**Kick-off: submersible mixer-aerator for sewage tanks**

Operators of biological treatment plants want to mix and aerate tanks that they cannot drain. We will build a submersible hyperboloid mixer-aerator: a slowly turning cone-shaped rotor with air released beneath it. A crane sets the unit on the floor of the full tank and lifts it out for service. Volume is 40 a year.

**Performance**
- At least 2.8 kW into the water with the air off.
- Fastest point of the rotor no more than 3.5 m/s, to spare the floc.
- Air leaves over a circle at least 1.8 m across.
- Allow for 2 kN of downward thrust on the rotor.

**Site**
- Sewage 5 m deep, with grit and rags; smooth concrete floor.
- No floor anchors and no bridge over the tank. The unit must not creep, even at the motor's peak torque.
- The cabinet on the bank supplies 400 V three-phase through an inverter, for a 4 kW motor, and 24 V for sensors. It holds the trip relays.
- The blower delivers 0.6 bar. Its hose comes down to a DN125 PN10 flange: eight holes on a 210 mm circle.
- The crane uses a 3.25 t shackle: 19 mm pin, 27 mm jaw. Design lift 12 kN.

**Limits**
- Mass up to 1,200 kg.
- Height up to 2.3 m, for the service hall's hook.
- Everything but the cables within a 3.2 m circle about the rotor's axis.

**Life and service**
- IP68, running day and night.
- Rated bearing life of 35,000 hours.
- A leak must raise an alarm before water reaches the drive's working parts.
- The seals that meet the water must be replaceable without stripping the drive.

**Cost**
- Works cost below €20,000 at this volume, without tooling that 40 units a year cannot repay.

Processes and suppliers are open.

**Design reasoning**

**Getting 3 kW into the water slowly**

1. **The rotor is 2.0 m across and turns at 28.7 rpm.** I take a power number of 0.9 for a finned cone without air, to be tested.
   - Power is 0.9 × 1,000 × 0.479³ × 2⁵ = 3.2 kW, and torque is 1,050 N m.
   - The fin tips, at 1,040 mm radius, move at 3.1 m/s.
   - A 1.8 m rotor would need 33 rpm for 2.8 kW, but leaves no margin on the air circle. A 2.2 m rotor at 28.7 rpm would take 5.1 kW, more than the motor has.

2. **A geared motor turns it.** A gearless motor with 10 kPa of shear in its gap and a 300 mm bore would need a core 740 mm long. Its turning steel alone would weigh about 400 kg. A four-pole 4 kW motor gives 26.3 N m at 1,450 rpm from a core of 100 mm bore and 165 mm length.

3. **Three helical stages give 50.4 to 1.** They are 20:67, 20:64 and 17:80. The train goes out from the motor and returns to its axis, so motor and rotor share one centre line.

| Shaft | Speed | What it carries |
|---|---|---|
| Motor | 1,450 rpm | 26.3 N m rated |
| First countershaft | 433 rpm | bearings on both sides of its pinion |
| Second countershaft | 135 rpm | two 32206 taper bearings |
| Rotor | 28.7 rpm | 1,247 N m rated, 2,494 N m peak |

   - Rated torque is 26.3 × 50.4 × 0.94; the water takes 84 % of it.
   - Peak tooth force in the last stage is 2,494 / 0.124 = 20 kN. The gears are therefore case-hardened 16MnCr5, and the last wheel is 55 mm wide.
   - The hardest-worked bearing is the lower 32206. With at most 8.4 kN at the motor's rated torque, on a rating of about 50 kN, it lasts (50/8.4)^(10/3) × 10⁶ / (60 × 135) = 47,000 h.

**Standing still without anchors**

4. **The drive stands over the rotor on a three-legged cage.** Three feet settle on an uneven floor. A bearing under the rotor would run in grit, so the output shaft hangs in two taper bearings instead, their cups' backs 233 mm apart. The fins pass the legs with 93 mm to spare.

5. **The base is ballast.** Its 16 mm deck weighs about 363 kg.
   - In water, 1,137 kg loses about 170 kg to displaced metal, plastic and oil, 75 kg to dry hollows and 275 kg to air under the cone. About 620 kg remains.
   - On rubber pads at a friction of 0.6 that holds 0.6 × 6.1 kN × 1.18 m = 4.3 kN m, 1.7 times the 2.5 kN m peak.
   - A 10 mm deck would hold 3.4 kN m, only 1.4 times the peak. A 19 mm deck would hold 4.7 kN m, but would make the unit 1,210 kg, 10 kg over the limit.

6. **Legs and arms are 152 × 102 × 4.8 mm tube.** If the whole weight lands on one foot, the arm sees 11.2 kN × 0.81 m / 79 cm³ = 115 MPa at the drive seat's edge. S355 carries that. The tubes are sealed, air-tested and plugged, so they cannot rust from inside.

**Lifting a tonne past the drive**

7. **The lift bypasses the motor.** An eye on the motor would hang base and cage from every sealed joint. Three struts therefore run from the arms to a disc above the motor. At 12 kN the eye sees 12,000 / (50 × 19) = 13 MPa beside its hole. Two M20 bolts per strut free the frame for access.

**A rotor that needs no mould**

8. **The cone is welded from 1.9 mm stainless sheet.** A moulded plastic cone needs a 2 m mould, which the cost aim rules out at 40 a year. Eight segments are laser-cut and rolled, with the seams under eight ribs.
   - Forty fins underneath locate by tabs and cut the air into bubbles. Whether rags catch on them must be tried in sewage.
   - A drum and a flat web close the middle to a stiff box.
   - I estimate under 6 mm of sag for 1 kN at the rim, to be tested.

9. **A 1-in-10 taper with two keys carries the hub.** One M20 bolt draws it up. With the eight hub bolts and the eight seat bolts out, the 280 mm coupling flange leaves upward through the seat's 290 mm hole, together with the drive.

**Keeping sewage out of the gears**

10. **An oil chamber lies between water and gears.** Lip seals alone would pass their first leak straight to the gears.
    - A 65 mm silicon carbide face seal meets the water, whose pressure closes it.
    - A probe near the chamber's lowest point senses water.
    - Two lip seals, back to back, guard the gear case above.
    - The chamber comes off downward, so all three seals change with the case shut.

11. **The motor is cooled by the water through cast ribs.** It has no fan. Thermistors in the winding and moisture sensors in motor and terminal box trip the inverter.

**Air and cables**

12. **Air leaves an open pipe end under the cone.** Small sparger holes would clog. The outlet lies 0.2 m above the floor, so 4.8 m of water needs 0.47 bar of the blower's 0.6. The pipe is PP, 140 × 8 mm, joined by fusion.

13. **Two cables rise to clamps on an arm at the lifting disc.** They are 13 mm for power and 11 mm for signals, and are held clear of the disc. Their cores are cast in resin inside the glands, so a cut sheath leads no water in.

**Making 40 a year**
- Base, cage and lifting frame: laser-cut plate, sawn bar and tube, welded. Drive face, pilot and threads are cut after welding, because welding distorts them. This takes a gantry mill.
- Gear case, lid, seal chamber, motor housing, cap and terminal box: sand-cast iron with draft and machining stock. Patterns suit these hollow shapes at this volume.
- Neck, bearing cap and shafts: turned. Gears: turned, hobbed and hardened.
- Bought: stator and cage rotor, bearings, seals, anodes, glands, probe, pipe fittings and fasteners.
- Steel and iron that meet the water are painted, the rotor is passivated, and three zinc anodes protect the cage.

**Assembly**
1. Weld the base and clip on the air line.
2. Weld, machine and paint the cage.
3. Join case and neck; fit second shaft, output shaft and bearing plate, and shim them.
4. Slide in the first shaft's carrier; close the case with the lid and its armature.
5. Fit the seals, chamber and coupling from below; bolt the drive to the cage.
6. Add stator, motor cap and terminal box; fill both oils and test for leaks.
7. Balance the rotor and bolt it on.
8. Bolt the cage to the base; fit pads, anodes, lifting frame and cables.

**Check against the brief**

The model does not yet include the changes required below: it still has single seals without water probes at the outer joints of gear case, motor and terminal box (two O-rings, but no probe, where the case meets the neck), and the unstiffened rim.

| Target | Verdict |
|---|---|
| 2.8 kW into water | 3.2 kW calculated; power number to be tested |
| 3.5 m/s | met, 3.1 m/s at the fin tips |
| Air circle 1.8 m | 2.0 m rim; even spread from one outlet to be tested |
| 2 kN thrust | taken by the taper bearings: with the rotor's weight 2 + 1.3 = 3.3 kN, on a lower 32014 rated at about 100 kN; rotor to be load-tested |
| No creep | 1.7 times peak torque calculated; friction on slimy concrete to be tested, and must reach 2.5 / (6.1 × 1.18) = 0.35 |
| 400 V, 4 kW | met: the water's 3.2 kW takes 3.2 / 0.94 = 3.4 kW from the 400 V, 4 kW motor; the sensors run on 24 V |
| Air flange and 0.6 bar | flange met, eight 18 mm holes on a 210 mm circle; flow to be tested |
| Shackle and 12 kN | met: the 19 mm eye enters the 27 mm jaw, and its 50 mm hole takes the 19 mm pin; 13 MPa in the eye, of about 200 at yield, and 4 kN × 194 mm / 9.4 cm³ = 83 MPa, of 355, in the disc across the eye's slot; proof-load each unit |
| 1,200 kg | not shown yet: base 437, cage 205, drive 300, rotor 135, lifting frame and air line 45 and oil 15 make 1,137 kg as drawn, by estimate. The wider flanges and the stiffer rim may add 63 kg at most between them, and their mass must be worked out before release; weigh the first unit |
| 2.3 m high | met, 2.02 m |
| 3.2 m circle | met, 2.86 m, set by the air flange |
| IP68 at 5 m | to be tested; day and night the motor runs at 84 % of its rated torque, and its winding temperature must be measured under water |
| 35,000 h | met by calculation, 47,000 h; grease life in the motor to be tested |
| Leak alarm | partly missed: the chamber's probe warns of a leaking face seal, response to be tested; a leak through the gear case's own joints raises no alarm, and the sensors in motor and terminal box warn only once water is inside. Before release, each outer joint of these three housings needs a second seal, which only the joint of case and neck has, with a water probe in the gap between the two; that means wider, heavier flanges |
| Seal change | met, from below with the gear case shut |
| €20,000 | not costed; served by the sheet rotor, stock tube and plate, and bought motor core; parts, patterns and labour must be priced before release |

I see four weak spots, and accept only the last two. Only O-rings and a gasket guard the gear case's own joints, with no sensor behind them. The thin rim may yield under a person's foot, so nobody may stand on it, and before release it must also be stiffened to carry a person. What has to be worked out is a stiffener that carries a foot between two fins, but neither dams the flow over the cone nor holds more air under it; it will add some weight. The output keys see about 131 MPa on the shaft at peak torque; its 316 steel yields at about 200 MPa. Edges of the largest weldments must be broken by hand.

design.py (build123d, millimetres) builds the pieces and their assembly, and ends with product, the parts list, where each made piece names the folder of its shop programs. Its other words: bodies: what moves as one, the first standing still; joins: how the copies of a body hold; joints: a tree, each at 0 in the pose drawn; couples: gears, screws, belts and cables; cables: drawn only; order: each copy with the way it comes from, and how far; show: about six seconds of the product at work; in_place: wound, tied or threaded where it sits; yearly: how many are made in a year; spec: the ratings, loads, sizes and flows of such a product; drives: what moves each axis; tools: tool points with their payload. Part 1 of 4:

FILE: design.py
"""Submersible hyperboloid mixer-aerator: a geared motor on a three-legged cage turns a ribbed cone over an air outlet."""

import math
from functools import cache

from build123d import *


def sin(a):
    return math.sin(math.radians(a))


def cos(a):
    return math.cos(math.radians(a))


def tan(a):
    return math.tan(math.radians(a))


def polar(r, a):
    return r * cos(a), r * sin(a)


def circle_of(n, r, first=0.0):
    return [polar(r, first + 360 * k / n) for k in range(n)]


# ---- Stock and standards
PLATE_3, PLATE_5, PLATE_6, PLATE_10, PLATE_13, PLATE_16, PLATE_19 = 3.04, 4.76, 6.35, 9.53, 12.7, 15.88, 19.05
PITCH = {3: 0.5, 4: 0.7, 5: 0.8, 6: 1, 8: 1.25, 10: 1.5, 12: 1.75, 16: 2, 20: 2.5, 24: 3}
CORE = {3: 2.5, 4: 3.3, 5: 4.2, 6: 5, 8: 6.8, 10: 8.5, 12: 10.2, 16: 14, 20: 17.5, 24: 21}
CLEAR = {3: 3.2, 4: 4.5, 5: 5.5, 6: 6.6, 8: 9, 10: 11, 12: 13.5, 16: 17.5, 20: 22}
COARSE = {12: 14.5, 16: 18.5}  # ISO 273, where two weldments meet
HEXAGON = {8: (13, 5.3, 6.8), 10: (16, 6.4, 8.4), 12: (18, 7.5, 10.8), 16: (24, 10, 14.8), 20: (30, 12.5, 18)}  # across flats, head, nut
SOCKET = {3: (5.5, 2.5), 4: (7, 3), 5: (8.5, 4), 6: (10, 5), 8: (13, 6), 10: (16, 8), 12: (18, 10), 16: (24, 14)}  # head, key
WASHER = {8: (8.4, 16, 1.6), 16: (17, 30, 3), 20: (21, 37, 3)}
WEDGE = {6: (6.5, 10.8, 1.8), 10: (10.7, 16.6, 2), 12: (13, 19.5, 2), 16: (17, 25.4, 3), 20: (21.4, 30.7, 3)}  # DIN 25201 pairs
SERRATED = {5: (5.3, 10, 0.8), 6: (6.4, 11, 0.7), 10: (10.5, 18, 0.9)}  # DIN 6798
CIRCLIPS, CIRCLIP_PLAY = {62: (65, 2, 5.5), 80: (83.5, 2.5, 7), 65: (62, 2.5, 6.3)}, 0.15  # DIN 472 and DIN 471: groove, thickness, width
FINE = 1.5  # pitch of glands, plugs and probe
POINT = 140  # drill point
LEAD_IN, SEAL_LEAD, RING_LEAD, CENTRE_HOLE = 0.8, 20, 1.2, 5  # a seal passes onto its shaft, or into its bore, over a cone of 20 degrees
WELD_GAP = 0.1  # the rotor's seams are fitted in the jig, with root gaps of up to 1
EDGE_BREAK, SKIN_BREAK = 0.4, 0.3  # cut edges that a hand meets are broken, on plates and castings and on the rotor's rim and ribs
SLOT_PLAY = 0.5  # of a cut slot on the stock that goes into it
GASKET, GASKET_GAP = 1.0, 0.8  # NBR sheet, free and squeezed
CORD, GROOVE_DEPTH, GROOVE_WIDTH = 3, 2.3, 4.15  # O-rings
SPIGOT_RINGS = {"Chamber": 230, "Neck": 122, "Cap": 56, "Motor": 152}  # their free bores: each is stretched 2 to 3 % onto its spigot, and is drawn so
PRESS, SEAL_GRIP, PILOT_PLAY = 0.02, 0.04, 0.1  # on the diameter; what is pressed so lightly has a key and a shoulder
CAGE_SHRINK, STATOR_SHRINK = 0.06, 0.09  # on the diameter, fitted hot

# ---- Base; radii run along an arm, widths across it
ARM_ANGLES = (-90, 30, 150)
BASE_R, BASE_TIP = 1332, 105
BASE_SIDE = BASE_R * cos(60) + BASE_TIP * sin(60)
CORNER_R, EDGE_BAR = 1110, 38.1  # the thick edge is a frame under the deck
PAD_R, PAD_L, PAD_W, PAD_H = 1181, 102, 304, 60
PAD_RECESS, PAD_RECESS_DEPTH, PAD_SQUEEZE, PAD_BORE = 34, 25, 1, 22.5
SLEEVE_D, SLEEVE_WALL, SLEEVE_L = 22.225, 2.4, PAD_H - PAD_RECESS_DEPTH - PAD_SQUEEZE  # the pad screws tighten on these
PAD_BOLTS = [(1188, 128), (1188, -128)]
DECK_Z = PAD_H + PLATE_19
DECK_TOP = DECK_Z + PLATE_16
FOOT_R, FOOT_W = 1108, 204
# The holes of the feet are drilled after welding, in cage and base from one template
FOOT_BOLT = (1287, 0)
FOOT_SCREWS = [(1184, 40), (1184, -40)]  # from below, inside the leg
FOOT_BLOCK = (38.1, 116, 31.75)  # seal-welded on the foot plate, so that the screws' blind threads leave the leg shut

# ---- Cage
TUBE_W, TUBE_H, TUBE_WALL, TUBE_ROUND = 152.4, 101.6, 4.76, 10
LEG_R, LEG_L = 1235, 683.17
LEG_Z = DECK_TOP + PLATE_13
ARM_Z = LEG_Z + LEG_L
ARM_TOP = ARM_Z + TUBE_H
ARM_FROM, ARM_TO = 230, 1245
CAP_CLIP, VENT_AT, LEG_VENT_D = 6, (-58, 36), 8  # each leg vents into its arm while it is welded; the arms are then tested with air and plugged
VENT_M, VENT_PITCH, VENT_PLUG_L = 8, 1, 8
KNEE_L, KNEE_H, KNEE_TOE = 375, 210, 6
SEAT_R, SEAT_PILOT = 372, 290  # the drive lifts out with its coupling flange
SEAT_SIDE = SEAT_R * cos(60) + TUBE_W / 2 * sin(60)
SEAT_TOP = ARM_TOP + PLATE_19
SEAT_FACE_D, SEAT_SINK = 416, 2  # face, pilot and threads are cut in the welded cage
WALL_T = 9.525
SEAT_BOLTS = circle_of(8, 180, 22.5)
SEAT_VENTS, SEAT_VENT_D = circle_of(3, 226, 90), 8.5  # let the air out from under the seat, and take its clamping screws on the mill
ANODE_Z, ANODE_D, ANODE_FROM, ANODE_TO = 1040, 55, 360, 845
STRAP_H, STRAP_T, POST_W, POST_T, POST_OVER = 30, 5, 38, PLATE_10, 22
POST_R = (322, 873)

# ---- Lifting frame; lengths run up a strut from where its axis meets the arm
STRUT_R, STRUT_ANGLE, STRUT_H, STRUT_T, STRUT_FROM = 1256, 43.5, 38.1, 12.7, 180
LUG_W, LUG_TO = 101.6, 172
END_FROM, END_TO, END_W, END_NOSE = 46, 230, 96, 72
STRUT_BOLTS = (82, 143)
DISC_Z, DISC_D = 1900, 450
DISC_TOP = DISC_Z + PLATE_13
LIFT_EYE_W, LIFT_EYE_HOLE, LIFT_EYE_Z, LIFT_EYE_TURN = 100, 50, 60, -63  # takes a shackle of 3.25 t or more
LIFT_FOOT_W, LIFT_FOOT_H = 130, 15  # the eye comes up through a slot, so that the disc lies on its foot as well as hanging in its welds
STRUT_TO = (DISC_Z - ARM_TOP) / sin(STRUT_ANGLE)
CABLE_ARM_AT, CABLE_ARM_TURN = (160, -110), -25  # its bolt; the next sizes count from there, and hold the cables 25 clear of the disc
CABLE_PIN_AT, CABLE_PIN_D, CABLE_PIN_L = (-16, 10), 6, 18  # keeps the arm from swinging
CABLE_FOOT, CABLE_ARM_Y, CABLE_BEND, CABLE_ARM_T = 48, 31, 10, PLATE_6
CLAMPS = [(64, 45), (132, 33)]
CLAMP_W, CLAMP_H, CLAMP_T, CLAMP_SCREWS, CLAMP_SEAT = 59, 30, 42, 40, 8  # DIN 3015-1, group 4
TIE_W, TIE_T = 4.8, 1.2  # cable ties
POWER_D, SIGNAL_D, PROBE_LEAD_D = 13, 11, 6

# ---- Air line, on the near leg; the flange is DN125 PN10
AIR_AT, AIR_TOP = (1286, -233), 468
AIR_FLANGE_D, AIR_HOLE, AIR_BOLT_R = 250, 18, 105
PIPE_D, PIPE_WALL, PIPE_Z, PIPE_END, ELBOW_R = 140, 8, 208, 230, 140
AIR_R, AIR_ANGLE = math.hypot(*AIR_AT), math.degrees(math.atan2(AIR_AT[1], AIR_AT[0]))
AIR_GASKET, AIR_GASKET_GAP, COLLAR_D, COLLAR_H, RING_H = 3, 2.5, 188, 18, 20
STUB_TOP = AIR_TOP - PLATE_10 - AIR_GASKET_GAP
BRACKET_RIB_L, BRACKET_RIB_H, BRACKET_RIB_Y = 55, 68, 52
CLIP_R = (1057, 420)

# ---- Rotor
ROTOR_R, RIM_Z, CONE_SLOPE, SKIN = 1000, 490, 15, 1.9
ROTOR_TURN = -55
RIBS, RIB_H, RIB_ROLL, RIB_SWEEP = 8, 40, 725, 55
FINS, FIN_T, FIN_TIP, FIN_H, FIN_CURVE, FIN_ROUND = 40, PLATE_5, 1040, 38, 300, 3
FIN_ROOT, FIN_TOE = 200, 6  # the fins run on under the web
SLOTS, SLOT_W, TAB_H, TAB_PLAY = [(475, 25), (715, 50), (885, 25)], 5.4, 1.5, 3  # radius and length of each fin's slot welds
SEAM, SEAM_OFFSET = 0.1, -1.2
HUB_R, HUB_Z, HUB_PILOT = 140, 712, 90
HUB_T, COUPLING_T = 18, 16  # hub and coupling flange are faced after welding
HUB_TOP = HUB_Z + HUB_T
HUB_BOLTS = circle_of(8, 115, 39)
SKIN_FROM = HUB_R + WELD_GAP
# A drum and a flat web close the middle of the cone to a box: 1 kN on the rim bends it under 6 mm, with 46 MPa at the hub's seam
DRUM_D, DRUM_WALL, DRUM_H, WEB_HOLE = 273.05, 4, 61, 250  # the drum is 10 inch pipe
WEB_DRAINS, WEB_DRAIN_D = circle_of(8, 360, 180 / FINS), 12

# ---- Drive; its heights count from the underside of the gear case
DRIVE_Z, DRIVE_TURN = 1085, -45
CASE_H, PARTING, DRAFT, STOCK, ROOT_FILLET = 262, 130, 1.2, 3, 3
CASE_X, CASE_FRONT, CASE_BACK, CASE_ROUND = 172, -160, 222, 16
RAIL_IN, RAIL_OUT, RAIL_FRONT, RAIL_FACE, RAIL_HOLE = 150, 241, 216, 262, 22
RAIL_HOLES = [(x, z) for x in (-213, 213) for z in (26, 131, 236)]
BAND_FROM, BAND_TO, BAND_OUT = 113, 148, 8
CASE_RIBS, CASE_RIB_W, CASE_RIB_OUT = (0, 170), 20, 20
TOOLING_LUGS, LUG_FLAT_X, LUG_FLAT_W = (-70, 85), CASE_X + BAND_OUT - 1, 50  # flats on the band, where the casting's clamping lugs are milled off
COVER_Y, COVER_Z, COVER_W, COVER_H, COVER_ROUND = -162, 97, 344, 190, 12
COVER_SCREWS = [(s * x, s * y) for s in (1, -1) for x, y in ((-126, 80), (-18, 80), (90, 80), (155, 46), (155, -46))]
SCALLOP_W, SCALLOP_DEPTH = 22, 6
WINDOW_W, WINDOW_H, WINDOW_ROUND = 200, 110, 20
ROOM_X, ROOM_FRONT, ROOM_BACK, ROOM_ROUND, FLOOR = 157, -135, 208, 35, 14
FLOOR_RING, FLOOR_RING_H, FLOOR_BOSS, FLOOR_BOSS_H, CAST_FILLET = 112, 34, 54, 44, 5
WALL_BOSSES, WALL_BOSS_R = [(157, -20), (-157, -20), (30, 210), (-30, 210), (157, 90)], 14
LID_SCREWS = [(s * x, y) for s in (1, -1) for x, y in ((60, -148), (153, -140), (157, -20), (158, 208), (30, 210))]
LID_DOWELS = [(-110, -148), (157, 90)]
COLUMNS = [(-135, -116, 30), (135, -116, 30), (135, 186, 30), (-152, 55, 28)]  # they carry the bearing plate
PLATE_SCREWS = [(-135, -100), (128, -109), (135, 170), (-138, 55)]
PLATE_DOWELS = [(-119, -116), (119, 186)]
PLATE_Z, PLATE_T, LEDGE_R, LEDGE_H = 190, 25, 11, 8
PLATE_OUTLINE = [(-152, -104), (-124, -132), (0, -75), (124, -132), (152, -104), (95, 30), (152, 174), (124, 202), (30, 165), (-105, 182), (-151, 70), (-151, 42), (-90, -20)]
DOWEL_D, DOWEL_L, DOWEL_IN, DOWEL_GRIP = 8, 24, 12, 0.03  # the grip holds a dowel in a through hole
DOWEL_ROOM = DOWEL_L - DOWEL_IN + 1
DOWEL_SLOT = 9  # plate, carrier, lid and neck sit on their first dowel by a hole, and on their second by a slot of this length, which points at the first
DRAIN_AT, FILL_AT, PLUG_M = (110, 110), (115, 160), 20
LEVEL_AT, LEVEL_SPOT = (80, CASE_BACK - 4, 247), 22  # VG 220 oil stands to this plug, 6 up the first wheel, under 2 litres of air
PLUGS = {16: (21, 3, 12, 8), 20: (25, 4, 14, 10)}  # DIN 908: collar, its height, thread, key
LID_Z = CASE_H  # metal on metal
LID_CORD, LID_GROOVE_DEPTH, LID_GROOVE_WIDTH, LID_LAND = 2.5, 1.9, 3.175, 4.5  # the O-ring runs round the oil room, inside the screws
RIM_IN, RIM_H, RIM_STOCK = 3, 10, 4  # a lip round the room is milled with the groove, and leaves it a land of 5.9 wherever the core lies
LID_T, LID_DRAFT, LID_ROUND, SPOT_D, SPOT_DEPTH = 15, 2, 1.5, 18, 2
PEDESTAL_R, PEDESTAL_TOP, PEDESTAL_BORE, PEDESTAL_FLOOR = 101, 345, 72, 283
LID_BOSS_R, LID_BOSS_TOP, LID_RIB_W, LID_RIB_TOP = 36, 289, 24, 336
PEDESTAL_RIB_W, PEDESTAL_RIB_OUT = 12, 6
SENSOR_AT, SENSOR_M, SENSOR_STUD, SENSOR_D, SENSOR_H, SENSOR_SPOT = (60.5, 0, PEDESTAL_FLOOR - SPOT_DEPTH), 8, 8, 12, 28, 14  # senses water at the lowest place of the motor
EYE_BOSS_W, EYE_BOSS_TOP, EYE_Y, EYE_Z = 60, 336, -172, 307
NECK_R, NECK_PILOT, NECK_FLANGE, NECK_FLANGE_TOP, NECK_Z, SPIGOT = 120, 130, 148, -54, -77, 13
NECK_BLEND, NECK_SPOT = 14, 27
NECK_SCREW_R, NECK_SINK_D, NECK_SINK, JOINT_RING = 80, 22, 20, 185  # the screws go up from the seal chamber into blind threads, inside the joint's O-ring
NECK_ROOM, NECK_SHAFT_HOLE, NECK_SCALLOP = 106, 86, 30  # the scallop lets the bearing cap out
CHAMBER_SCREWS = circle_of(8, 136, 22.5)
CHAMBER_Z = SEAT_TOP - SEAT_SINK - DRIVE_Z
CHAMBER_FLANGE, CHAMBER_FLANGE_T, CHAMBER_SPOT = 205, 13, 28
CHAMBER_R, CHAMBER_FLOOR, CHAMBER_SUMP, CHAMBER_UNDER, CHAMBER_PILOT_H = 120, -130, -134, -150, 10  # the floor falls from the seal to the wall
CHAMBER_BOSS_R, CHAMBER_BOSS_TOP, HEAD_ROOM_D, HEAD_ROOM_TOP = 64, -118, 104, -141  # the boss holds the seal's seat, over a recess for its head
# White oil stands to the filler. Water sinks under it, and 0.06 litre wets the probe's electrode; the drain lies opposite
PROBE_Z, PROBE_M, PROBE_FACE, PORT_DEPTH, FILLER_Z = -128, 16, 146, 41, -103

# ---- Gears: three helical stages, 50.4 to 1
HELIX, PRESSURE, BACKLASH = 15, 20, 0.12
MOTOR_PINION = dict(module=2, teeth=20, hand=-1, z=233, width=26)
FIRST_WHEEL = dict(module=2, teeth=67, hand=1, z=234, width=24)
FIRST_PINION = dict(module=2, teeth=20, hand=1, z=141, width=36)
SECOND_WHEEL = dict(module=2, teeth=64, hand=-1, z=143, width=32)
SECOND_PINION = dict(module=3, teeth=17, hand=-1, z=51, width=60)
OUTPUT_WHEEL = dict(module=3, teeth=80, hand=1, z=53, width=55)


def pitch_r(gear):
    return gear["module"] * gear["teeth"] / cos(HELIX) / 2


def tip_r(gear):
    return pitch_r(gear) + gear["module"]


def top_of(gear):
    return gear["z"] + gear["width"]


def lead_of(gear):
    return gear["hand"] * 2 * math.pi * pitch_r(gear) / tan(HELIX)


STAGES = [(MOTOR_PINION, FIRST_WHEEL), (FIRST_PINION, SECOND_WHEEL), (SECOND_PINION, OUTPUT_WHEEL)]
CENTRES = [pitch_r(pinion) + pitch_r(wheel) for pinion, wheel in STAGES]
RATIOS = [wheel["teeth"] / pinion["teeth"] for pinion, wheel in STAGES]
SECOND_ANGLE = 90 + math.degrees(math.acos((CENTRES[0] ** 2 + CENTRES[2] ** 2 - CENTRES[1] ** 2) / (2 * CENTRES[0] * CENTRES[2])))
FIRST_AT, SECOND_AT = (0, CENTRES[0]), polar(CENTRES[2], SECOND_ANGLE)
NECK_SCREWS = circle_of(8, NECK_SCREW_R, SECOND_ANGLE + 22.5)
NECK_DOWELS = [polar(NECK_SCREW_R, SECOND_ANGLE + a) for a in (90, 225)]

# ---- Bearings (bore, outside, width, cone, cup), seals and DIN 6885 keys (width, height, length, depth in the shaft)
B_32014, B_32010, B_32206 = (70, 110, 25, 25, 19), (50, 80, 20, 20, 15.5), (30, 62, 21.25, 20, 17)
B_RNU2205, B_22206, B_6307, B_6205 = (31.5, 52, 18), (30, 62, 20), (35, 80, 21), (25, 52, 15)
OUTPUT_LOW, OUTPUT_HIGH = -25, 208  # the backs of the cups
SECOND_LOW, SECOND_HIGH = 25, 208.25
FIRST_LOW, FIRST_HIGH = 116, 196  # the undersides of the bearings, which straddle the pinion: each lasts over 100,000 hours at the water's torque
MOTOR_LOW, MOTOR_HIGH = 279, 594
SHIM_T, SHIM_PLAY = 1, 0.2  # each shaft in taper bearings has a pack of shims, picked for 0.05 of end float
SHIM_50 = (50, 62)  # DIN 988
ROLLER_PLAY = 0.04
PLATE_SEATS = [((0, 0), B_32010, OUTPUT_HIGH), (SECOND_AT, B_32206, SECOND_HIGH + SHIM_T)]  # place, bearing, shoulder
PLATE_TOP = PLATE_Z + PLATE_T
CARRIER_NOSE, CARRIER_D, CARRIER_BORE, CARRIER_FLANGE, CARRIER_FLANGE_T, CARRIER_LIP = 62, 76, 55, 130, 8, 4  # holds both bearings of the first shaft
CARRIER_FLAT, MESH_FROM, MESH_TO = 16, 140, 178  # its window, through which the second wheel meshes
CARRIER_SLIDE, CARRIER_PLAY = polar(15, -12), 1  # it is lowered past the second wheel in a slot of the plate, and slid into mesh
CARRIER_SCREWS, CARRIER_DOWELS = ([polar(56, a) for a in angles] for angles in ((50, 115, 230, 302), (82, 195)))
MOTOR_SEAL, MOTOR_SEAL_Z = (32, 52, 7), 264  # runs on a track of its own, under the size of the bearing's seat
# Two lip seals stand back to back, with grease between them: the upper keeps the gear oil in, the lower keeps a flooded chamber out
OUTPUT_SEAL, WATER_SEAL, OUTPUT_SEAL_Z = (80, 100, 10), (80, 100, 7), -45
SEAL_SLEEVE = (70, 80, 35)  # their hardened track, pressed on with sealant
# The face seal's head turns in the water, whose pressure shuts the faces and holds the seat on its shoulder
FACE_SEAL_D, FACE_SEAT_D, FACE_SEAT_Z, FACE_SEAT_H, FACE_SEAL_L = 65, 85, -128, 14, 52.5  # EN 12756, short form
FACE_PIN_R, FACE_PIN_D, FACE_PIN_L, FACE_NOTCH = 38.5, 4, 8, 5  # keeps the seat from turning
FACE_CIRCLIP_Z = FACE_SEAT_Z - FACE_SEAL_L - CIRCLIPS[FACE_SEAL_D][1]
KEY_PAIR = (0, 180)  # the rotor and the two slow wheels have two keys each
HUB_KEY, HUB_KEY_Z = (18, 11, 80, 8), -239.5
OUTPUT_KEY, OUTPUT_KEY_Z = (20, 12, 80, 7.5), 95.5  # 131 MPa on the shaft's flanks at the peak torque, the pair counted as one and a half
SECOND_KEY, SECOND_KEY_Z = (10, 8, 36, 5), 164
FIRST_KEY, FIRST_KEY_Z = (8, 7, 36, 4), 237
MOTOR_KEY, MOTOR_KEY_Z = (6, 6, 20, 3.5), 246.5
HUB_SEAT, OUTPUT_SEAT, SECOND_SEAT, FIRST_SEAT, PINION_SEAT, CAGE_SEAT = 60, 70, 36, 28, 20, 38
SHAFT_END, COUPLING_TOP, OUTPUT_HUB_TOP = -282, -197, 139
HUB_TAPER, TAPER_TOP, DRAW_UP = 10, -192, 3  # 1 in 10: the end bolt's 80 kN press the boss on with 40 MPa, which holds 1,500 N m without the keys
END_WASHER_D, END_WASHER_T, END_THREAD = 70, PLATE_16, 44
PINION_M, PINION_WASHER_D, PINION_WASHER_T = 6, 36, PLATE_6
CAP_D, CAP_T, CAP_RECESS = 96, 7, 14
CAP_SCREWS = circle_of(4, 40, SECOND_ANGLE + 45)

# ---- Motor and terminal box
MOTOR_L, BARREL_R, MOTOR_FIN_R, MOTOR_FINS, MOTOR_FIN_T, MOTOR_FIN_END, MOTOR_DRAFT = 225, 89, 103, 32, 9, 14, 1.05  # at the parting
MOTOR_FIN_STOCK = 5  # the fins' tips are turned, as the register by which the housing is bored and ground
MOTOR_TOP = PEDESTAL_TOP + MOTOR_L
TIE_R, TIE_BOSS_R = 96, 11
TIES = circle_of(4, TIE_R, 45)  # the rods lie open, each in the place of a fin
STATOR_D, STATOR_BORE, STATOR_L, STATOR_Z, WINDING_D, WINDING_H, AIR_GAP = 160, 100, 165, 390, 134, 30, 0.4  # 10 kPa of shear in the gap at the rated torque
MOTOR_BORE, MOTOR_SPIGOT, MOTOR_PILOT_PLAY = 156, 13, 0.04
MOTOR_CAP_R, MOTOR_CAP_SIDE, MOTOR_CAP_H, MOTOR_CAP_ROUND, MOTOR_CAP_LUG, MOTOR_BOSS_R, MOTOR_BOSS_TOP = 88, 33, 42, 12, 28, 44, 620
MOTOR_CAP_ROOM, MOTOR_CAP_CEILING, MOTOR_CAP_BOSS = 72, 592, 36
WAVE_H, WAVE_T, WAVE_BITE, WAVES = 2, 0.5, 0.2, 3  # the spring is 4 high when free, and is drawn just into its seats
SET_SCREW_Y, SET_SCREW_L = 5, 10  # locks the stator; it is set with sealant, under the terminal box
TIE_L, TIE_IN = 284, 17
BOX_X, BOX_Z, BOX_PAD_W = 92, 413, 80
BOX_W, BOX_H, BOX_D, BOX_ROUND, BOX_LID_T = 110, 132, 73, 8, 14
BOX_WALL, BOX_FLOOR, BOX_POCKET_ROUND, BOX_FLOOR_LAND = 10, 13, 18, 6
BOX_RING, BOX_LID_LAND = (67, 106, 9), 4  # box and lid lie metal on metal, each with an O-ring in a groove
BOX_SCREWS = [(x, y) for x in (-27, 27) for y in (-38, 38)]
BOX_LID_SCREWS = [(x, y) for x in (-47, 47) for y in (-58, 58)]
LID_RECESS_D, LID_RECESS_DEPTH = 11, 6
LEAD_HOLE_Y, LEAD_HOLE_D, BUSHING_M, BUSHING_THREAD, BUSHING_H = -36, 25, 16, 12, 8  # a potted bushing shuts the winding off from the box
PHASE_LEAD_D, PHASE_PITCH, SENSOR_LEAD_D, SENSOR_PITCH = 2.6, 3.2, 2.2, 3.5  # the leads in that bushing
EARTH_AT, EARTH_WINDOW = (-13, 38), (40, 14)  # the earth lug is screwed to the motor housing itself, through the floor of the box
GLAND_X, GLAND_Z, GLAND_M, PORT_SINK, PORT_SPOT = 26, 48, 20, 2, 9  # a spot face is so much wider than its thread
SIDE_PORT_Y, SIDE_PORT_Z, SIDE_PORT_M = 27, 48, 16
# Each sheath ends inside its gland, where the cores are cast in resin, so that a cut cable leads no water in
SHEATH_END, POWER_CORES, CORE_D, SIGNAL_CORES_D, PROBE_CORES_D = 2, circle_of(4, 4, 180), 3.4, 4, 3
BLOCK_Y, BLOCK_W, BLOCK_H, STUD_PITCH, STUD_H, STUD_NUT, BARRIER_T = 12, 22, 12, 20, 24, 8, 2.5
BLOCK_SCREW_X, BLOCK_SCREW_Y, BLOCK_FOOT = 29, -6, 6  # 11 of air between a live lug and a screw's head
BOARD_Y, BOARD_W, BOARD_H, BOARD_T, BOARD_ROUND, SPACER_H = -34, 64, 38, 1.6, 3, 25
BOARD_HOLES = [(-17, -6), (17, -6), (-22, 14.5), (22, 14.5)]
SOCKETS = {"signal": (3, 5, 6), "thermistor": (-26, 5, 2), "probe": (-14, 5, 3), "moisture": (21, 5, 4)}  # JST XH: x, y, poles; no two plugs are alike
NAME_PLATE, NAME_PLATE_Y = (60, 56, 0.76), 21


# ---- Outlines of the turned pieces: radius, height, a chamfer (or, if negative, a fillet), and its angle if not 45
def groove(r, z):
    """An O-ring groove about z in a spigot of radius r, going up."""
    return [(r, z - GROOVE_WIDTH / 2), (r - GROOVE_DEPTH, z - GROOVE_WIDTH / 2), (r - GROOVE_DEPTH, z + GROOVE_WIDTH / 2), (r, z + GROOVE_WIDTH / 2)]


def circlip_groove(d, z, play=0.0):
    """The groove of a circlip that lies on z, going up."""
    seat, top = CIRCLIPS[d][0] / 2, z + CIRCLIPS[d][1] + CIRCLIP_PLAY
    return [((d + play) / 2, z), (seat, z), (seat, top), ((d + play) / 2, top)]


def ramp(z, below, above):
    """The cone over which a seal or a bearing passes from one diameter to the next."""
    return [(below / 2, z), (above / 2, z + (above - below) / 2 / tan(SEAL_LEAD))]


def steps(z, *lengths):
    """A solid shaft from z upward, by (diameter, top) of each length, with a lead-in at every outer corner: 0.5, or a third size."""
    outline = [(0, z)]
    for k, (d, top, *edge) in enumerate(lengths):
        below, above, edge = lengths[k - 1][0] if k else 0, lengths[k + 1][0] if k + 1 < len(lengths) else 0, edge[0] if edge else 0.5
        outline += [(d / 2, z, edge * (d > below)), (d / 2, top, edge * (d > above))]
        z = top
    return outline + [(0, z)]


def wheel_blank(gear, bore, hub, low, high):
    """A wheel with a hub from low to high."""
    under = [(hub / 2, low, 0.5), (hub / 2, gear["z"])] if low < gear["z"] else []
    over = [(hub / 2, top_of(gear)), (hub / 2, high, 0.5)] if high > top_of(gear) else []
    return [(bore / 2, low, LEAD_IN), *under, (tip_r(gear), gear["z"]), (tip_r(gear), top_of(gear)), *over, (bore / 2, high, LEAD_IN)]


def journal(bearing):
    """m5."""
    return bearing[0] + (0.013 if bearing[0] <= 30 else 0.022)


def housing(bearing):
    """N7."""
    return bearing[1] - 0.025


def motor_journal(bearing):
    """k5."""
    return bearing[0] + 0.008


def sliding_seat(bearing):
    """H6."""
    return bearing[1] + 0.01


def taper_r(z):
    return (HUB_SEAT - (TAPER_TOP - z) / HUB_TAPER) / 2


def shoulder(bearing):
    """The bore behind a cup, which clears its cone."""
    return round(bearing[1] - 0.29 * (bearing[1] - bearing[0]))


OUTPUT_CONE, SECOND_CONE = OUTPUT_HIGH - B_32010[2], SECOND_HIGH - B_32206[2]
FIRST_HUB = FIRST_HIGH + B_22206[2]
OUTPUT_SHAFT = [(0, SHAFT_END), (taper_r(SHAFT_END), SHAFT_END, 0.5), (HUB_SEAT / 2, TAPER_TOP), (FACE_SEAL_D / 2, TAPER_TOP, 2, SEAL_LEAD), *circlip_groove(FACE_SEAL_D, FACE_CIRCLIP_Z),
                *ramp(OUTPUT_LOW - SEAL_SLEEVE[2] - 8, FACE_SEAL_D, journal(B_32014)),
                *steps(OUTPUT_LOW, (journal(B_32014), OUTPUT_LOW + B_32014[2]), (81, OUTPUT_WHEEL["z"]), (OUTPUT_SEAT + PRESS, OUTPUT_HUB_TOP - 1), (journal(B_32010), OUTPUT_HIGH - 1))[2:]]
SECOND_SHAFT = steps(SECOND_LOW + 2, (journal(B_32206), SECOND_LOW + B_32206[2]), (37, SECOND_PINION["z"]), (2 * tip_r(SECOND_PINION), top_of(SECOND_PINION), 0), (44, SECOND_WHEEL["z"]),
                     (SECOND_SEAT + PRESS, SECOND_CONE - 1), (journal(B_32206), SECOND_HIGH - 2))
FIRST_SHAFT = steps(FIRST_LOW - 2, (B_RNU2205[0], FIRST_PINION["z"], 1), (2 * tip_r(FIRST_PINION), top_of(FIRST_PINION), 0), (36, FIRST_HIGH), (journal(B_22206), FIRST_HUB - 0.5, 0.3),
                    (FIRST_SEAT + PRESS, top_of(FIRST_WHEEL) - 1))
MOTOR_SHAFT = [*steps(MOTOR_PINION["z"] + 1, (PINION_SEAT + PRESS, top_of(MOTOR_PINION)))[:2], ((PINION_SEAT + PRESS) / 2, top_of(MOTOR_PINION)),
               (MOTOR_SEAL[0] / 2, top_of(MOTOR_PINION), 1.5, SEAL_LEAD), (MOTOR_SEAL[0] / 2, MOTOR_LOW - 1),
               *steps(MOTOR_LOW - 1, (motor_journal(B_6307), MOTOR_LOW + B_6307[2]), (44, STATOR_Z), (CAGE_SEAT + CAGE_SHRINK, STATOR_Z + STATOR_L), (31, MOTOR_HIGH),
                      (motor_journal(B_6205), MOTOR_HIGH + B_6205[2] - 0.5))[1:]]
OUTPUT_BLANK = wheel_blank(OUTPUT_WHEEL, OUTPUT_SEAT, 110, OUTPUT_WHEEL["z"], OUTPUT_HUB_TOP)
SECOND_BLANK = wheel_blank(SECOND_WHEEL, SECOND_SEAT, 54, SECOND_WHEEL["z"], SECOND_CONE)
FIRST_BLANK = wheel_blank(FIRST_WHEEL, FIRST_SEAT, 43, FIRST_HUB, top_of(FIRST_WHEEL))
PINION_BLANK = wheel_blank(MOTOR_PINION, PINION_SEAT, 0, MOTOR_PINION["z"], top_of(MOTOR_PINION))
SPACER = [(25.1, OUTPUT_HUB_TOP, LEAD_IN), (40, OUTPUT_HUB_TOP, 0.5), (40, OUTPUT_HUB_TOP + 10, 0.5), (30, OUTPUT_HUB_TOP + 10), (30, OUTPUT_CONE - SHIM_T, 0.5), (25.1, OUTPUT_CONE - SHIM_T, LEAD_IN)]
CARRIER_LOW, CARRIER_TOP, ROLLER_TOP = FIRST_LOW - CARRIER_LIP, PLATE_TOP + CARRIER_FLANGE_T, FIRST_LOW + B_RNU2205[2] + 1
CARRIER = [(B_RNU2205[1] / 2 - CARRIER_LIP, CARRIER_LOW), (CARRIER_NOSE / 2, CARRIER_LOW, 1), (CARRIER_NOSE / 2, MESH_FROM + 2), (CARRIER_D / 2, MESH_FROM + 2, 1), (CARRIER_D / 2, PLATE_TOP),
           (CARRIER_FLANGE / 2, PLATE_TOP, 0.5), (CARRIER_FLANGE / 2, CARRIER_TOP, 0.5), (sliding_seat(B_22206) / 2, CARRIER_TOP, LEAD_IN),
           *circlip_groove(B_22206[1], FIRST_HUB, sliding_seat(B_22206) - B_22206[1])[::-1], (sliding_seat(B_22206) / 2, FIRST_HIGH), (CARRIER_BORE / 2, FIRST_HIGH, 0.5), (CARRIER_BORE / 2, ROLLER_TOP),
           (housing(B_RNU2205) / 2, ROLLER_TOP, LEAD_IN), (housing(B_RNU2205) / 2, FIRST_LOW), (B_RNU2205[1] / 2 - CARRIER_LIP, FIRST_LOW)]
COUPLING_NOSE, COUPLING_SHOULDER, COUPLING_FLOOR = HUB_Z + 5 - DRIVE_Z, HUB_TOP + COUPLING_T - DRIVE_Z, SHAFT_END - DRAW_UP
COUPLING = [(37, COUPLING_NOSE, LEAD_IN), (HUB_PILOT / 2 - 0.2, COUPLING_NOSE, 1), (HUB_PILOT / 2 - 0.2, COUPLING_SHOULDER), (50, COUPLING_SHOULDER), (50, COUPLING_TOP, 2),
            (taper_r(COUPLING_TOP), COUPLING_TOP, LEAD_IN), (taper_r(COUPLING_FLOOR), COUPLING_FLOOR), (37, COUPLING_FLOOR)]
CAP_SPIGOT_R, CAP_RING_Z = (B_32206[1] - PILOT_PLAY) / 2, (CAP_RECESS + SECOND_LOW) / 2
BEARING_CAP = [(0, CAP_RECESS - CAP_T), (CAP_D / 2, CAP_RECESS - CAP_T, 0.5), (CAP_D / 2, CAP_RECESS, 0.5), (CAP_SPIGOT_R, CAP_RECESS), *groove(CAP_SPIGOT_R, CAP_RING_Z),
               (CAP_SPIGOT_R, SECOND_LOW, LEAD_IN), (shoulder(B_32206) / 2, SECOND_LOW, 0.5), (shoulder(B_32206) / 2, SECOND_LOW - 3), (0, SECOND_LOW - 3)]
NECK_LOW_R, NECK_HIGH_R, NECK_LOW_RING, NECK_HIGH_RING = CHAMBER_R - PILOT_PLAY / 2, (NECK_PILOT - PILOT_PLAY) / 2, NECK_Z - SPIGOT / 2, SPIGOT / 2
NECK_UNDER, OUTPUT_SEAL_TOP, SEAL_MOUTH = NECK_Z - SPIGOT, OUTPUT_SEAL_Z + OUTPUT_SEAL[2], OUTPUT_SEAL_Z - WATER_SEAL[2] - 4
NECK = [(NECK_ROOM / 2, NECK_UNDER, LEAD_IN), (NECK_LOW_R, NECK_UNDER, 1), *groove(NECK_LOW_R, NECK_LOW_RING), (NECK_LOW_R, NECK_Z), (NECK_FLANGE, NECK_Z, 1), (NECK_FLANGE, NECK_FLANGE_TOP, 2),
        (NECK_R, NECK_FLANGE_TOP, -NECK_BLEND), (NECK_R, 0, 1), (NECK_HIGH_R, 0), *groove(NECK_HIGH_R, NECK_HIGH_RING), (NECK_HIGH_R, SPIGOT, 1),
        (housing(B_32014) / 2, SPIGOT, 1), (housing(B_32014) / 2, OUTPUT_LOW), (shoulder(B_32014) / 2, OUTPUT_LOW, 0.5), (shoulder(B_32014) / 2, OUTPUT_LOW - 5),
        (NECK_SHAFT_HOLE / 2, OUTPUT_LOW - 5, 0.5), (NECK_SHAFT_HOLE / 2, OUTPUT_SEAL_TOP), (OUTPUT_SEAL[1] / 2, OUTPUT_SEAL_TOP), (OUTPUT_SEAL[1] / 2, SEAL_MOUTH, RING_LEAD, SEAL_LEAD), (NECK_ROOM / 2, SEAL_MOUTH)]
MOTOR_SPIGOT_R = (STATOR_D - MOTOR_PILOT_PLAY) / 2
MOTOR_LOW_RING, MOTOR_HIGH_RING = PEDESTAL_TOP + MOTOR_SPIGOT / 2, MOTOR_TOP - MOTOR_SPIGOT / 2
MOTOR_CAP_SEAT = MOTOR_HIGH + B_6205[2] + WAVE_H
MOTOR_CAP_FACE = MOTOR_CAP_CEILING - 1
MOTOR_CAP_OUTSIDE = [(MOTOR_CAP_ROOM - 10, MOTOR_TOP - MOTOR_SPIGOT), (MOTOR_SPIGOT_R, MOTOR_TOP - MOTOR_SPIGOT, LEAD_IN), *groove(MOTOR_SPIGOT_R, MOTOR_HIGH_RING), (MOTOR_SPIGOT_R, MOTOR_TOP),
                     (TIE_R + TIE_BOSS_R + 2, MOTOR_TOP), (TIE_R + TIE_BOSS_R + 2, MOTOR_BOSS_TOP), (0, MOTOR_BOSS_TOP)]
MOTOR_CAP = [*MOTOR_CAP_OUTSIDE, (0, MOTOR_CAP_SEAT + 2), (22, MOTOR_CAP_SEAT + 2), (22, MOTOR_CAP_SEAT), (sliding_seat(B_6205) / 2, MOTOR_CAP_SEAT), (sliding_seat(B_6205) / 2, MOTOR_CAP_FACE, LEAD_IN),
             (MOTOR_CAP_BOSS + 8, MOTOR_CAP_FACE), (MOTOR_CAP_BOSS + 8, MOTOR_TOP - MOTOR_SPIGOT)]  # what the lathe leaves of the casting
MOTOR_HOUSING = [(MOTOR_FIN_R, PEDESTAL_TOP), (STATOR_D / 2, PEDESTAL_TOP, RING_LEAD, SEAL_LEAD), (STATOR_D / 2, PEDESTAL_TOP + MOTOR_SPIGOT + 2), (MOTOR_BORE / 2, PEDESTAL_TOP + MOTOR_SPIGOT + 2),
                 (MOTOR_BORE / 2, STATOR_Z), (STATOR_D / 2, STATOR_Z), (STATOR_D / 2, MOTOR_TOP, RING_LEAD, SEAL_LEAD), (MOTOR_FIN_R, MOTOR_TOP)]

# Depths of the blind threads
LID_THREAD, PLATE_THREAD, NECK_THREAD, CAP_THREAD, COVER_THREAD, CHAMBER_THREAD, TIE_THREAD, EYE_THREAD, PINION_THREAD = 19, 18, 21, 12, 15, 20, 20, 42, 14
BOX_THREAD, BOX_LID_THREAD, FLOOR_THREAD, EARTH_THREAD, FOOT_THREAD, SENSOR_THREAD = 10, 14, 7, 8, 23, 10


# ---- Shapes that many pieces share
UP, DOWN = (Align.CENTER, Align.CENTER, Align.MIN), (Align.CENTER, Align.CENTER, Align.MAX)


def chamfered(outline):
    """The corners of an outline, with its chamfers cut."""
    points = []
    for k, p in enumerate(outline):
        if len(p) < 3 or p[2] <= 0:
            points.append(p[:2])
            continue
        for q in (outline[k - 1], outline[(k + 1) % len(outline)]):
            f = p[2] / (tan(p[3]) if len(p) > 3 and q[0] == p[0] else 1) / math.dist(p[:2], q[:2])
            points.append((p[0] + f * (q[0] - p[0]), p[1] + f * (q[1] - p[1])))
    return points


def shape(points, plane=Plane.XY):
    """A sketch of the polygon, which faces along the plane's normal."""
    area = sum(a[0] * b[1] - a[1] * b[0] for a, b in zip(points, points[1:] + points[:1]))
    with BuildSketch(plane) as sketch:
        Polygon(*(points if area > 0 else points[::-1]), align=None)
    return sketch.sketch


def turned(outline):
    with BuildPart() as part:
        with BuildSketch(Plane.XZ) as section:
            add(shape(chamfered(outline)))
            for r, z, edge in [p for p in outline if len(p) > 2 and p[2] < 0]:
                fillet(section.vertices().sort_by_distance((r, z))[0], -edge)
        revolve(axis=Axis.Z)
    return part.part


def ring(bore, outside, height, edge=0.0):
    return turned([(bore / 2, 0, edge), (outside / 2, 0, edge), (outside / 2, height, edge), (bore / 2, height, edge)])


def drill_depth(m, depth):
    return depth + 2 * PITCH[m]


@cache
def tapped(m, depth):
    """A blind thread, down from z = 0, with its drilled end."""
    r, deep = CORE[m] / 2, drill_depth(m, depth)
    return turned([(0, 0), (m / 2, 0), (m / 2, -depth), (r, -depth), (r, -deep), (0, -deep - r / tan(POINT / 2))])


@cache
def reamed(d, depth):
    """A blind dowel hole, down from z = 0."""
    r = d / 2 - 0.1
    return turned([(0, 0), (d / 2, 0), (d / 2, -depth), (r, -depth), (r, -depth - 2), (0, -depth - 2 - r / tan(POINT / 2))])


def dowel_slot(dowels, z):
    """The slot for the second of two dowels, at the height z."""
    first, second = (Vector(*at, z) for at in dowels)
    with BuildSketch(Plane(second, first - second, (0, 0, 1))) as slot:
        SlotOverall(DOWEL_SLOT, DOWEL_D)
    return slot.sketch


def rims(part, axis, *levels):
    """The outlines of the largest flat faces at those levels along the axis."""
    flats = [part.faces().filter_by(axis).filter_by_position(axis, level - 0.01, level + 0.01) for level in levels]
    return ShapeList(face.outer_wire() for faces in flats for face in faces.group_by(SortBy.AREA, tol_digits=0)[-1])


def seat(d, depth, lead_in=LEAD_IN, angle=45):
    """A bore, down from z = 0, with its lead-in."""
    return turned([(0, 0), (d / 2 + lead_in, 0), (d / 2, -lead_in / tan(angle)), (d / 2, -depth), (0, -depth)])


def ring_seat(d, depth):
    """A bore into which an O-ring is pushed."""
    return seat(d, depth, RING_LEAD, SEAL_LEAD)


def at_height(points, z, flip=False):
    return [Location((x, y, z), (180 * flip, 0, 0)) for x, y in points]


def spun(points, angle):
    return [(x * cos(angle) - y * sin(angle), x * sin(angle) + y * cos(angle)) for x, y in points]


def tube(length):
    with BuildPart() as part:
        with BuildSketch(Plane.YZ):
            RectangleRounded(TUBE_W, TUBE_H, TUBE_ROUND)
            RectangleRounded(TUBE_W - 2 * TUBE_WALL, TUBE_H - 2 * TUBE_WALL, TUBE_ROUND - TUBE_WALL, mode=Mode.SUBTRACT)
        extrude(amount=length)
    return part.part


def gusset(length, height, thickness):
    """A triangle with blunt toes, and its corner clipped for the weld that passes there."""
    with BuildPart() as part:
        extrude(shape(chamfered([(0, 0, 10), (length, 0), (length, KNEE_TOE), (KNEE_TOE, height), (0, height)])), thickness)
    return part.part


# ---- Base
CORNER_W = BASE_TIP + (BASE_R - CORNER_R) * tan(30)
EDGE_BAR_MITRE = 30
EDGE_BAR_L = 2 * (CORNER_R * sin(60) - CORNER_W * cos(60)) + EDGE_BAR * tan(EDGE_BAR_MITRE)
CORNER_HOLES = [(FOOT_BOLT, COARSE[16]), *((p, CLEAR[16]) for p in PAD_BOLTS), *((p, COARSE[12]) for p in FOOT_SCREWS)]
CLIP_HOLES = [(polar(CLIP_R[0], s * AIR_ANGLE), CLEAR[16]) for s in (1, -1)]
DECK_HOLES = [(p, d) for a in (0, 120) for q, d in CORNER_HOLES + CLIP_HOLES for p in spun([q], a) if p[1] >= 0] + [(polar(CLIP_R[1], -AIR_ANGLE), CLEAR[16])]


def deck_plan():
    # The deck is welded from two halves, to fit the laser's table
    tip = [(BASE_R, -BASE_TIP), (BASE_R, BASE_TIP)]
    return shape([(BASE_R, 0), tip[1], *spun(tip, 120), (-BASE_SIDE, 0)])


def make_deck_half():
    with BuildPart() as part:
        with BuildSketch():
            add(deck_plan())
            for at, d in DECK_HOLES:
                with Locations(at):
                    Circle(d / 2, mode=Mode.SUBTRACT)
        extrude(amount=PLATE_16)
        chamfer(rims(part.part, Axis.Z, 0, PLATE_16).edges().filter_by_position(Axis.Y, EDGE_BREAK, BASE_R), EDGE_BREAK)
    return part.part


def corner_plan():
    return shape([(CORNER_R, -CORNER_W), (BASE_R, -BASE_TIP), (BASE_R, BASE_TIP), (CORNER_R, CORNER_W)])


def make_corner_plate():
    with BuildPart() as part:
        with BuildSketch():
            add(corner_plan())
            for at, d in CORNER_HOLES:
                with Locations(at):
                    Circle(d / 2, mode=Mode.SUBTRACT)
        extrude(amount=PLATE_19)
        chamfer(rims(part.part, Axis.Z, 0, PLATE_19).edges(), EDGE_BREAK)
    return part.part


def mitred_bar(length, width, height, mitre):
    """A flat bar along x, longer on its +y side."""
    slant = width / 2 * tan(mitre)
    with BuildPart() as part:
        extrude(shape([(-length / 2 + slant, -width / 2), (length / 2 - slant, -width / 2), (length / 2 + slant, width / 2), (-length / 2 - slant, width / 2)]), height / 2, both=True)
    return part.part


def make_edge_bar():
    return mitred_bar(EDGE_BAR_L, EDGE_BAR, PLATE_19, EDGE_BAR_MITRE)


PAD_HOLES = [(x - PAD_R, y) for x, y in PAD_BOLTS]
PAD_RELIEFS = [(x - PAD_R, y) for x, y in FOOT_SCREWS]


def make_floor_pad():
    with BuildPart() as part:
        Box(PAD_L, PAD_W, PAD_H, align=UP)
        with Locations(*at_height(PAD_HOLES, 0, flip=True)):
            CounterBoreHole(PAD_BORE / 2, PAD_RECESS / 2, PAD_RECESS_DEPTH)
        with Locations(*PAD_RELIEFS):
            Hole(PAD_RECESS / 2)
    return part.part


def make_pad_sleeve():
    return ring(SLEEVE_D - 2 * SLEEVE_WALL, SLEEVE_D, SLEEVE_L)


# ---- Cage
def make_foot_plate():
    with BuildPart() as part:
        with BuildSketch():
            with Locations(((FOOT_R + BASE_R) / 2, 0)):
                RectangleRounded(BASE_R - FOOT_R, FOOT_W, 3)
            with Locations(FOOT_BOLT):
                Circle(CLEAR[16] / 2, mode=Mode.SUBTRACT)
            with Locations(*FOOT_SCREWS):
                Circle(CLEAR[12] / 2, mode=Mode.SUBTRACT)
        extrude(amount=PLATE_13)
    return part.part


FOOT_BLOCK_HOLES = [(0, y) for _, y in FOOT_SCREWS]


def make_foot_block():
    with BuildPart() as part:
        Box(*FOOT_BLOCK, align=UP)
        with Locations(*at_height(FOOT_BLOCK_HOLES, 0, flip=True)):
            add(tapped(12, FOOT_THREAD), mode=Mode.SUBTRACT)
    return part.part


def make_leg():
    return tube(LEG_L)


LEG_VENT_AT = (LEG_R - TUBE_H / 2 - ARM_FROM, 0, -TUBE_H / 2)


def make_arm():
    with BuildPart() as part:
        add(tube(ARM_TO - ARM_FROM))
        with Locations(LEG_VENT_AT):
            Cylinder(LEG_VENT_D / 2, TUBE_WALL, align=UP, mode=Mode.SUBTRACT)
    return part.part


def make_arm_cap():
    with BuildPart() as part:
        with BuildSketch() as plate:
            Rectangle(TUBE_W, TUBE_H)
            chamfer(plate.vertices(), CAP_CLIP)
            with Locations(VENT_AT):
                Circle(VENT_M / 2, mode=Mode.SUBTRACT)
        extrude(amount=PLATE_5)
    return part.part


def make_knee_gusset():
    return gusset(KNEE_L, KNEE_H, PLATE_10)


def seat_plan(hole):
    with BuildSketch() as plan:
        Polygon(*[p for a in ARM_ANGLES for p in spun([(SEAT_R, -TUBE_W / 2), (SEAT_R, TUBE_W / 2)], a)], align=None)
        Circle(hole / 2, mode=Mode.SUBTRACT)
    return plan.sketch


def make_drive_seat():
    with BuildPart() as part:
        extrude(seat_plan(SEAT_PILOT), PLATE_19)
        chamfer(rims(part.part, Axis.Z, PLATE_19).edges(), EDGE_BREAK)
        with Locations((0, 0, PLATE_19 - SEAT_SINK)):
            Cylinder(SEAT_FACE_D / 2, SEAT_SINK, align=UP, mode=Mode.SUBTRACT)
            add(seat(SEAT_PILOT, PLATE_19), mode=Mode.SUBTRACT)
        with Locations(*SEAT_BOLTS):
            Hole(12 / 2)
        with Locations(*SEAT_VENTS):
            Hole(SEAT_VENT_D / 2)
    return part.part


WALL_MITRE = 60
WALL_L = 2 * (SEAT_R * sin(60) - TUBE_W / 2 * cos(60)) - WALL_T * tan(WALL_MITRE)


def make_seat_wall():
    return mitred_bar(WALL_L, WALL_T, TUBE_H, WALL_MITRE)

def anode_post(height):
    with BuildPart() as part:
        with BuildSketch() as plate:
            Rectangle(POST_W, height + POST_OVER, align=(Align.CENTER, Align.MIN))
            fillet(plate.vertices().group_by(Axis.Y)[-1], 4)
            with Locations((0, height)):
                Circle(CLEAR[10] / 2, mode=Mode.SUBTRACT)
        extrude(amount=POST_T)
    return part.part


def make_inner_post():
    return anode_post(ANODE_Z - SEAT_TOP)


def make_outer_post():
    return anode_post(ANODE_Z - ARM_TOP)


def bracket_plan():
    (x, y), r, side, front = AIR_AT, AIR_FLANGE_D / 2, TUBE_W / 2, LEG_R
    nose = x + r - front
    with BuildSketch() as plan:
        with BuildLine():
            ThreePointArc((x - r, y), (x, y - r), (x + r, y))
            Line((x + r, y), (x + r, side - nose))
            RadiusArc((x + r, side - nose), (front, side), -nose)
            Line((front, side), (front, TUBE_ROUND - side))
            RadiusArc((front, TUBE_ROUND - side), (front - TUBE_ROUND, -side), TUBE_ROUND)
            Polyline((front - TUBE_ROUND, -side), (x - r, -side), (x - r, y))
        make_face()
        with Locations(AIR_AT):
            Circle(PIPE_D / 2 - PIPE_WALL, mode=Mode.SUBTRACT)
            with PolarLocations(AIR_BOLT_R, 8):
                Circle(AIR_HOLE / 2, mode=Mode.SUBTRACT)
    return plan.sketch


def make_air_bracket():
    with BuildPart() as part:
        extrude(bracket_plan(), PLATE_10)
        chamfer(part.edges().filter_by(Plane.XY), EDGE_BREAK)
    return part.part


def make_bracket_rib():
    return gusset(BRACKET_RIB_L, BRACKET_RIB_H, PLATE_10)


# ---- Lifting frame
LUG_FROM = PLATE_13 / tan(STRUT_ANGLE)


def make_strut_lug():
    slant = PLATE_13 / 2 / tan(STRUT_ANGLE)
    with BuildPart() as part:
        extrude(shape([(LUG_FROM + slant, -PLATE_13 / 2), (LUG_TO, -PLATE_13 / 2), (LUG_TO, PLATE_13 / 2), (LUG_FROM - slant, PLATE_13 / 2)], Plane.XZ), LUG_W / 2, both=True)
        with Locations(*[(s, 0) for s in STRUT_BOLTS]):
            Hole(CLEAR[20] / 2)
    return part.part


def make_strut_end():
    with BuildPart() as part:
        with BuildSketch() as plate:
            Polygon((END_FROM, -END_W / 2), (END_TO, -END_NOSE / 2), (END_TO, END_NOSE / 2), (END_FROM, END_W / 2), align=None)
            fillet(plate.vertices(), 3)
            with Locations((END_TO, 0)):
                Rectangle(2 * (END_TO - STRUT_FROM), STRUT_T + SLOT_PLAY, mode=Mode.SUBTRACT)
            with Locations(*[(s, 0) for s in STRUT_BOLTS]):
                Circle(CLEAR[20] / 2, mode=Mode.SUBTRACT)
        extrude(amount=PLATE_13)
    return part.part


def make_strut():
    slant = STRUT_H / 2 / tan(STRUT_ANGLE)
    with BuildPart() as part:
        extrude(shape([(STRUT_FROM, -STRUT_H / 2), (STRUT_TO + slant, -STRUT_H / 2), (STRUT_TO - slant, STRUT_H / 2), (STRUT_FROM, STRUT_H / 2)], Plane.XZ), STRUT_T / 2, both=True)
    return part.part


DISC_PIN_AT = tuple(a + b for a, b in zip(CABLE_ARM_AT, *spun([CABLE_PIN_AT], CABLE_ARM_TURN)))


def disc_plan():
    with BuildSketch() as plan:
        Circle(DISC_D / 2)
        Rectangle(LIFT_EYE_W + 2 * SLOT_PLAY, PLATE_19 + 2 * SLOT_PLAY, rotation=LIFT_EYE_TURN, mode=Mode.SUBTRACT)
        with Locations(CABLE_ARM_AT):
            Circle(CLEAR[12] / 2, mode=Mode.SUBTRACT)
        with Locations(DISC_PIN_AT):
            Circle(CABLE_PIN_D / 2, mode=Mode.SUBTRACT)
    return plan.sketch


def make_lifting_disc():
    with BuildPart() as part:
        extrude(disc_plan(), PLATE_13)
        chamfer(rims(part.part, Axis.Z, 0, PLATE_13).edges(), EDGE_BREAK)
    return part.part


def make_lifting_eye():
    """Its y counts from the top of the disc."""
    with BuildPart() as part:
        with BuildSketch() as plate:
            with Locations((0, -PLATE_13)):
                Rectangle(LIFT_FOOT_W, LIFT_FOOT_H, align=(Align.CENTER, Align.MAX))
                Rectangle(LIFT_EYE_W, PLATE_13 + LIFT_EYE_Z, align=(Align.CENTER, Align.MIN))
            fillet(plate.vertices().group_by(Axis.Y)[0], 4)
            with Locations((0, LIFT_EYE_Z)):
                Circle(LIFT_EYE_W / 2)
                Circle(LIFT_EYE_HOLE / 2, mode=Mode.SUBTRACT)
        extrude(amount=PLATE_19)
    return part.part


CLAMP_HOLES = [(x + s * CLAMP_SCREWS / 2, z) for x, z in CLAMPS for s in (-1, 1)]
CABLE_BEND_TOP = CABLE_BEND + CABLE_ARM_T
CABLE_ARM_FACE = [(CABLE_FOOT / 2, CABLE_BEND_TOP), (CABLE_FOOT / 2, CLAMPS[1][1] - 12), (CLAMPS[1][0] + CLAMP_W / 2, CLAMPS[1][1] - 12), (CLAMPS[1][0] + CLAMP_W / 2, CLAMPS[1][1] + 12), (CLAMPS[0][0] + CLAMP_W / 2, CLAMPS[0][1] + 12),
                  (CLAMPS[0][0] - CLAMP_W / 2, CLAMPS[0][1] + 12), (-CABLE_FOOT / 2, 20), (-CABLE_FOOT / 2, CABLE_BEND_TOP)]


def make_cable_arm():
    bend_y = CABLE_ARM_Y - CABLE_BEND
    with BuildPart() as part:
        with BuildSketch(Plane.YZ):
            with Locations((bend_y, CABLE_BEND_TOP)):
                Circle(CABLE_BEND_TOP)
                Circle(CABLE_BEND, mode=Mode.SUBTRACT)
                Rectangle(CABLE_BEND_TOP, CABLE_BEND_TOP, align=(Align.MIN, Align.MAX), mode=Mode.INTERSECT)
            with Locations((-CABLE_FOOT / 2, 0)):
                Rectangle(CABLE_FOOT / 2 + bend_y, CABLE_ARM_T, align=Align.MIN)
        extrude(amount=CABLE_FOOT / 2, both=True)
        Hole(CLEAR[12] / 2)
        with Locations(CABLE_PIN_AT):
            Hole(CABLE_PIN_D / 2)
        extrude(shape(CABLE_ARM_FACE, Plane.XZ.offset(-CABLE_ARM_Y)), -CABLE_ARM_T)
        with Locations(*[Plane.XZ.offset(-CABLE_ARM_Y).location * Pos(x, z) for x, z in CLAMP_HOLES]):
            Hole(6 / 2, CABLE_ARM_T + 1)
    return part.part


# ---- Air line
PIPE_L = AIR_R - ELBOW_R - PIPE_END


def make_air_pipe():
    return ring(PIPE_D - 2 * PIPE_WALL, PIPE_D, PIPE_L)


def make_air_gasket():
    with BuildPart() as part:
        add(ring(PIPE_D - 2 * PIPE_WALL, AIR_FLANGE_D - 10, AIR_GASKET))
        with PolarLocations(AIR_BOLT_R, 8):
            Hole(CLEAR[16] / 2 - 0.5)
    return part.part


# ---- Rotor; its heights count from the top of the rim
SKIN_DROP = SKIN / cos(CONE_SLOPE)
RIB_TOP = HUB_TOP - RIM_Z - 1
WEB_TOP = HUB_Z - DRUM_H - RIM_Z


def cone_z(r):
    return (ROTOR_R - r) * tan(CONE_SLOPE)


def under_cone(z):
    """The radius at which the level z meets the underside of the cone."""
    return ROTOR_R - (z + SKIN_DROP + WELD_GAP) / tan(CONE_SLOPE)


def rib_centre():
    """The centre of the arc that a rib follows from the hub to the rim."""
    a, b = polar(HUB_R, -RIB_SWEEP), (ROTOR_R, 0)
    chord = math.dist(a, b)
    rise = math.sqrt(RIB_ROLL ** 2 - chord ** 2 / 4) / chord
    return (a[0] + b[0]) / 2 - rise * (b[1] - a[1]), (a[1] + b[1]) / 2 + rise * (b[0] - a[0])


def on_rib(r, offset=0.0):
    """Where the rib's arc, made larger by offset, crosses the radius r."""
    c = rib_centre()
    d = math.hypot(*c)
    return polar(r, math.degrees(math.atan2(c[1], c[0]) - math.acos((r * r + d * d - (RIB_ROLL + offset) ** 2) / (2 * r * d))))


def rib_band(near, far, offsets, turn=0.0):
    """The plan between two arcs along the ribs, the second one turned about the axis."""
    first = [on_rib(r, offsets[0]) for r in (near, ROTOR_R / 2, far)]
    second = spun([on_rib(r, offsets[1]) for r in (near, ROTOR_R / 2, far)], turn)
    with BuildSketch() as plan:
        with BuildLine():
            ThreePointArc(*first)
            ThreePointArc(*second)
            Line(first[0], second[0])
            Line(first[2], second[2])
        make_face()
    return plan.sketch
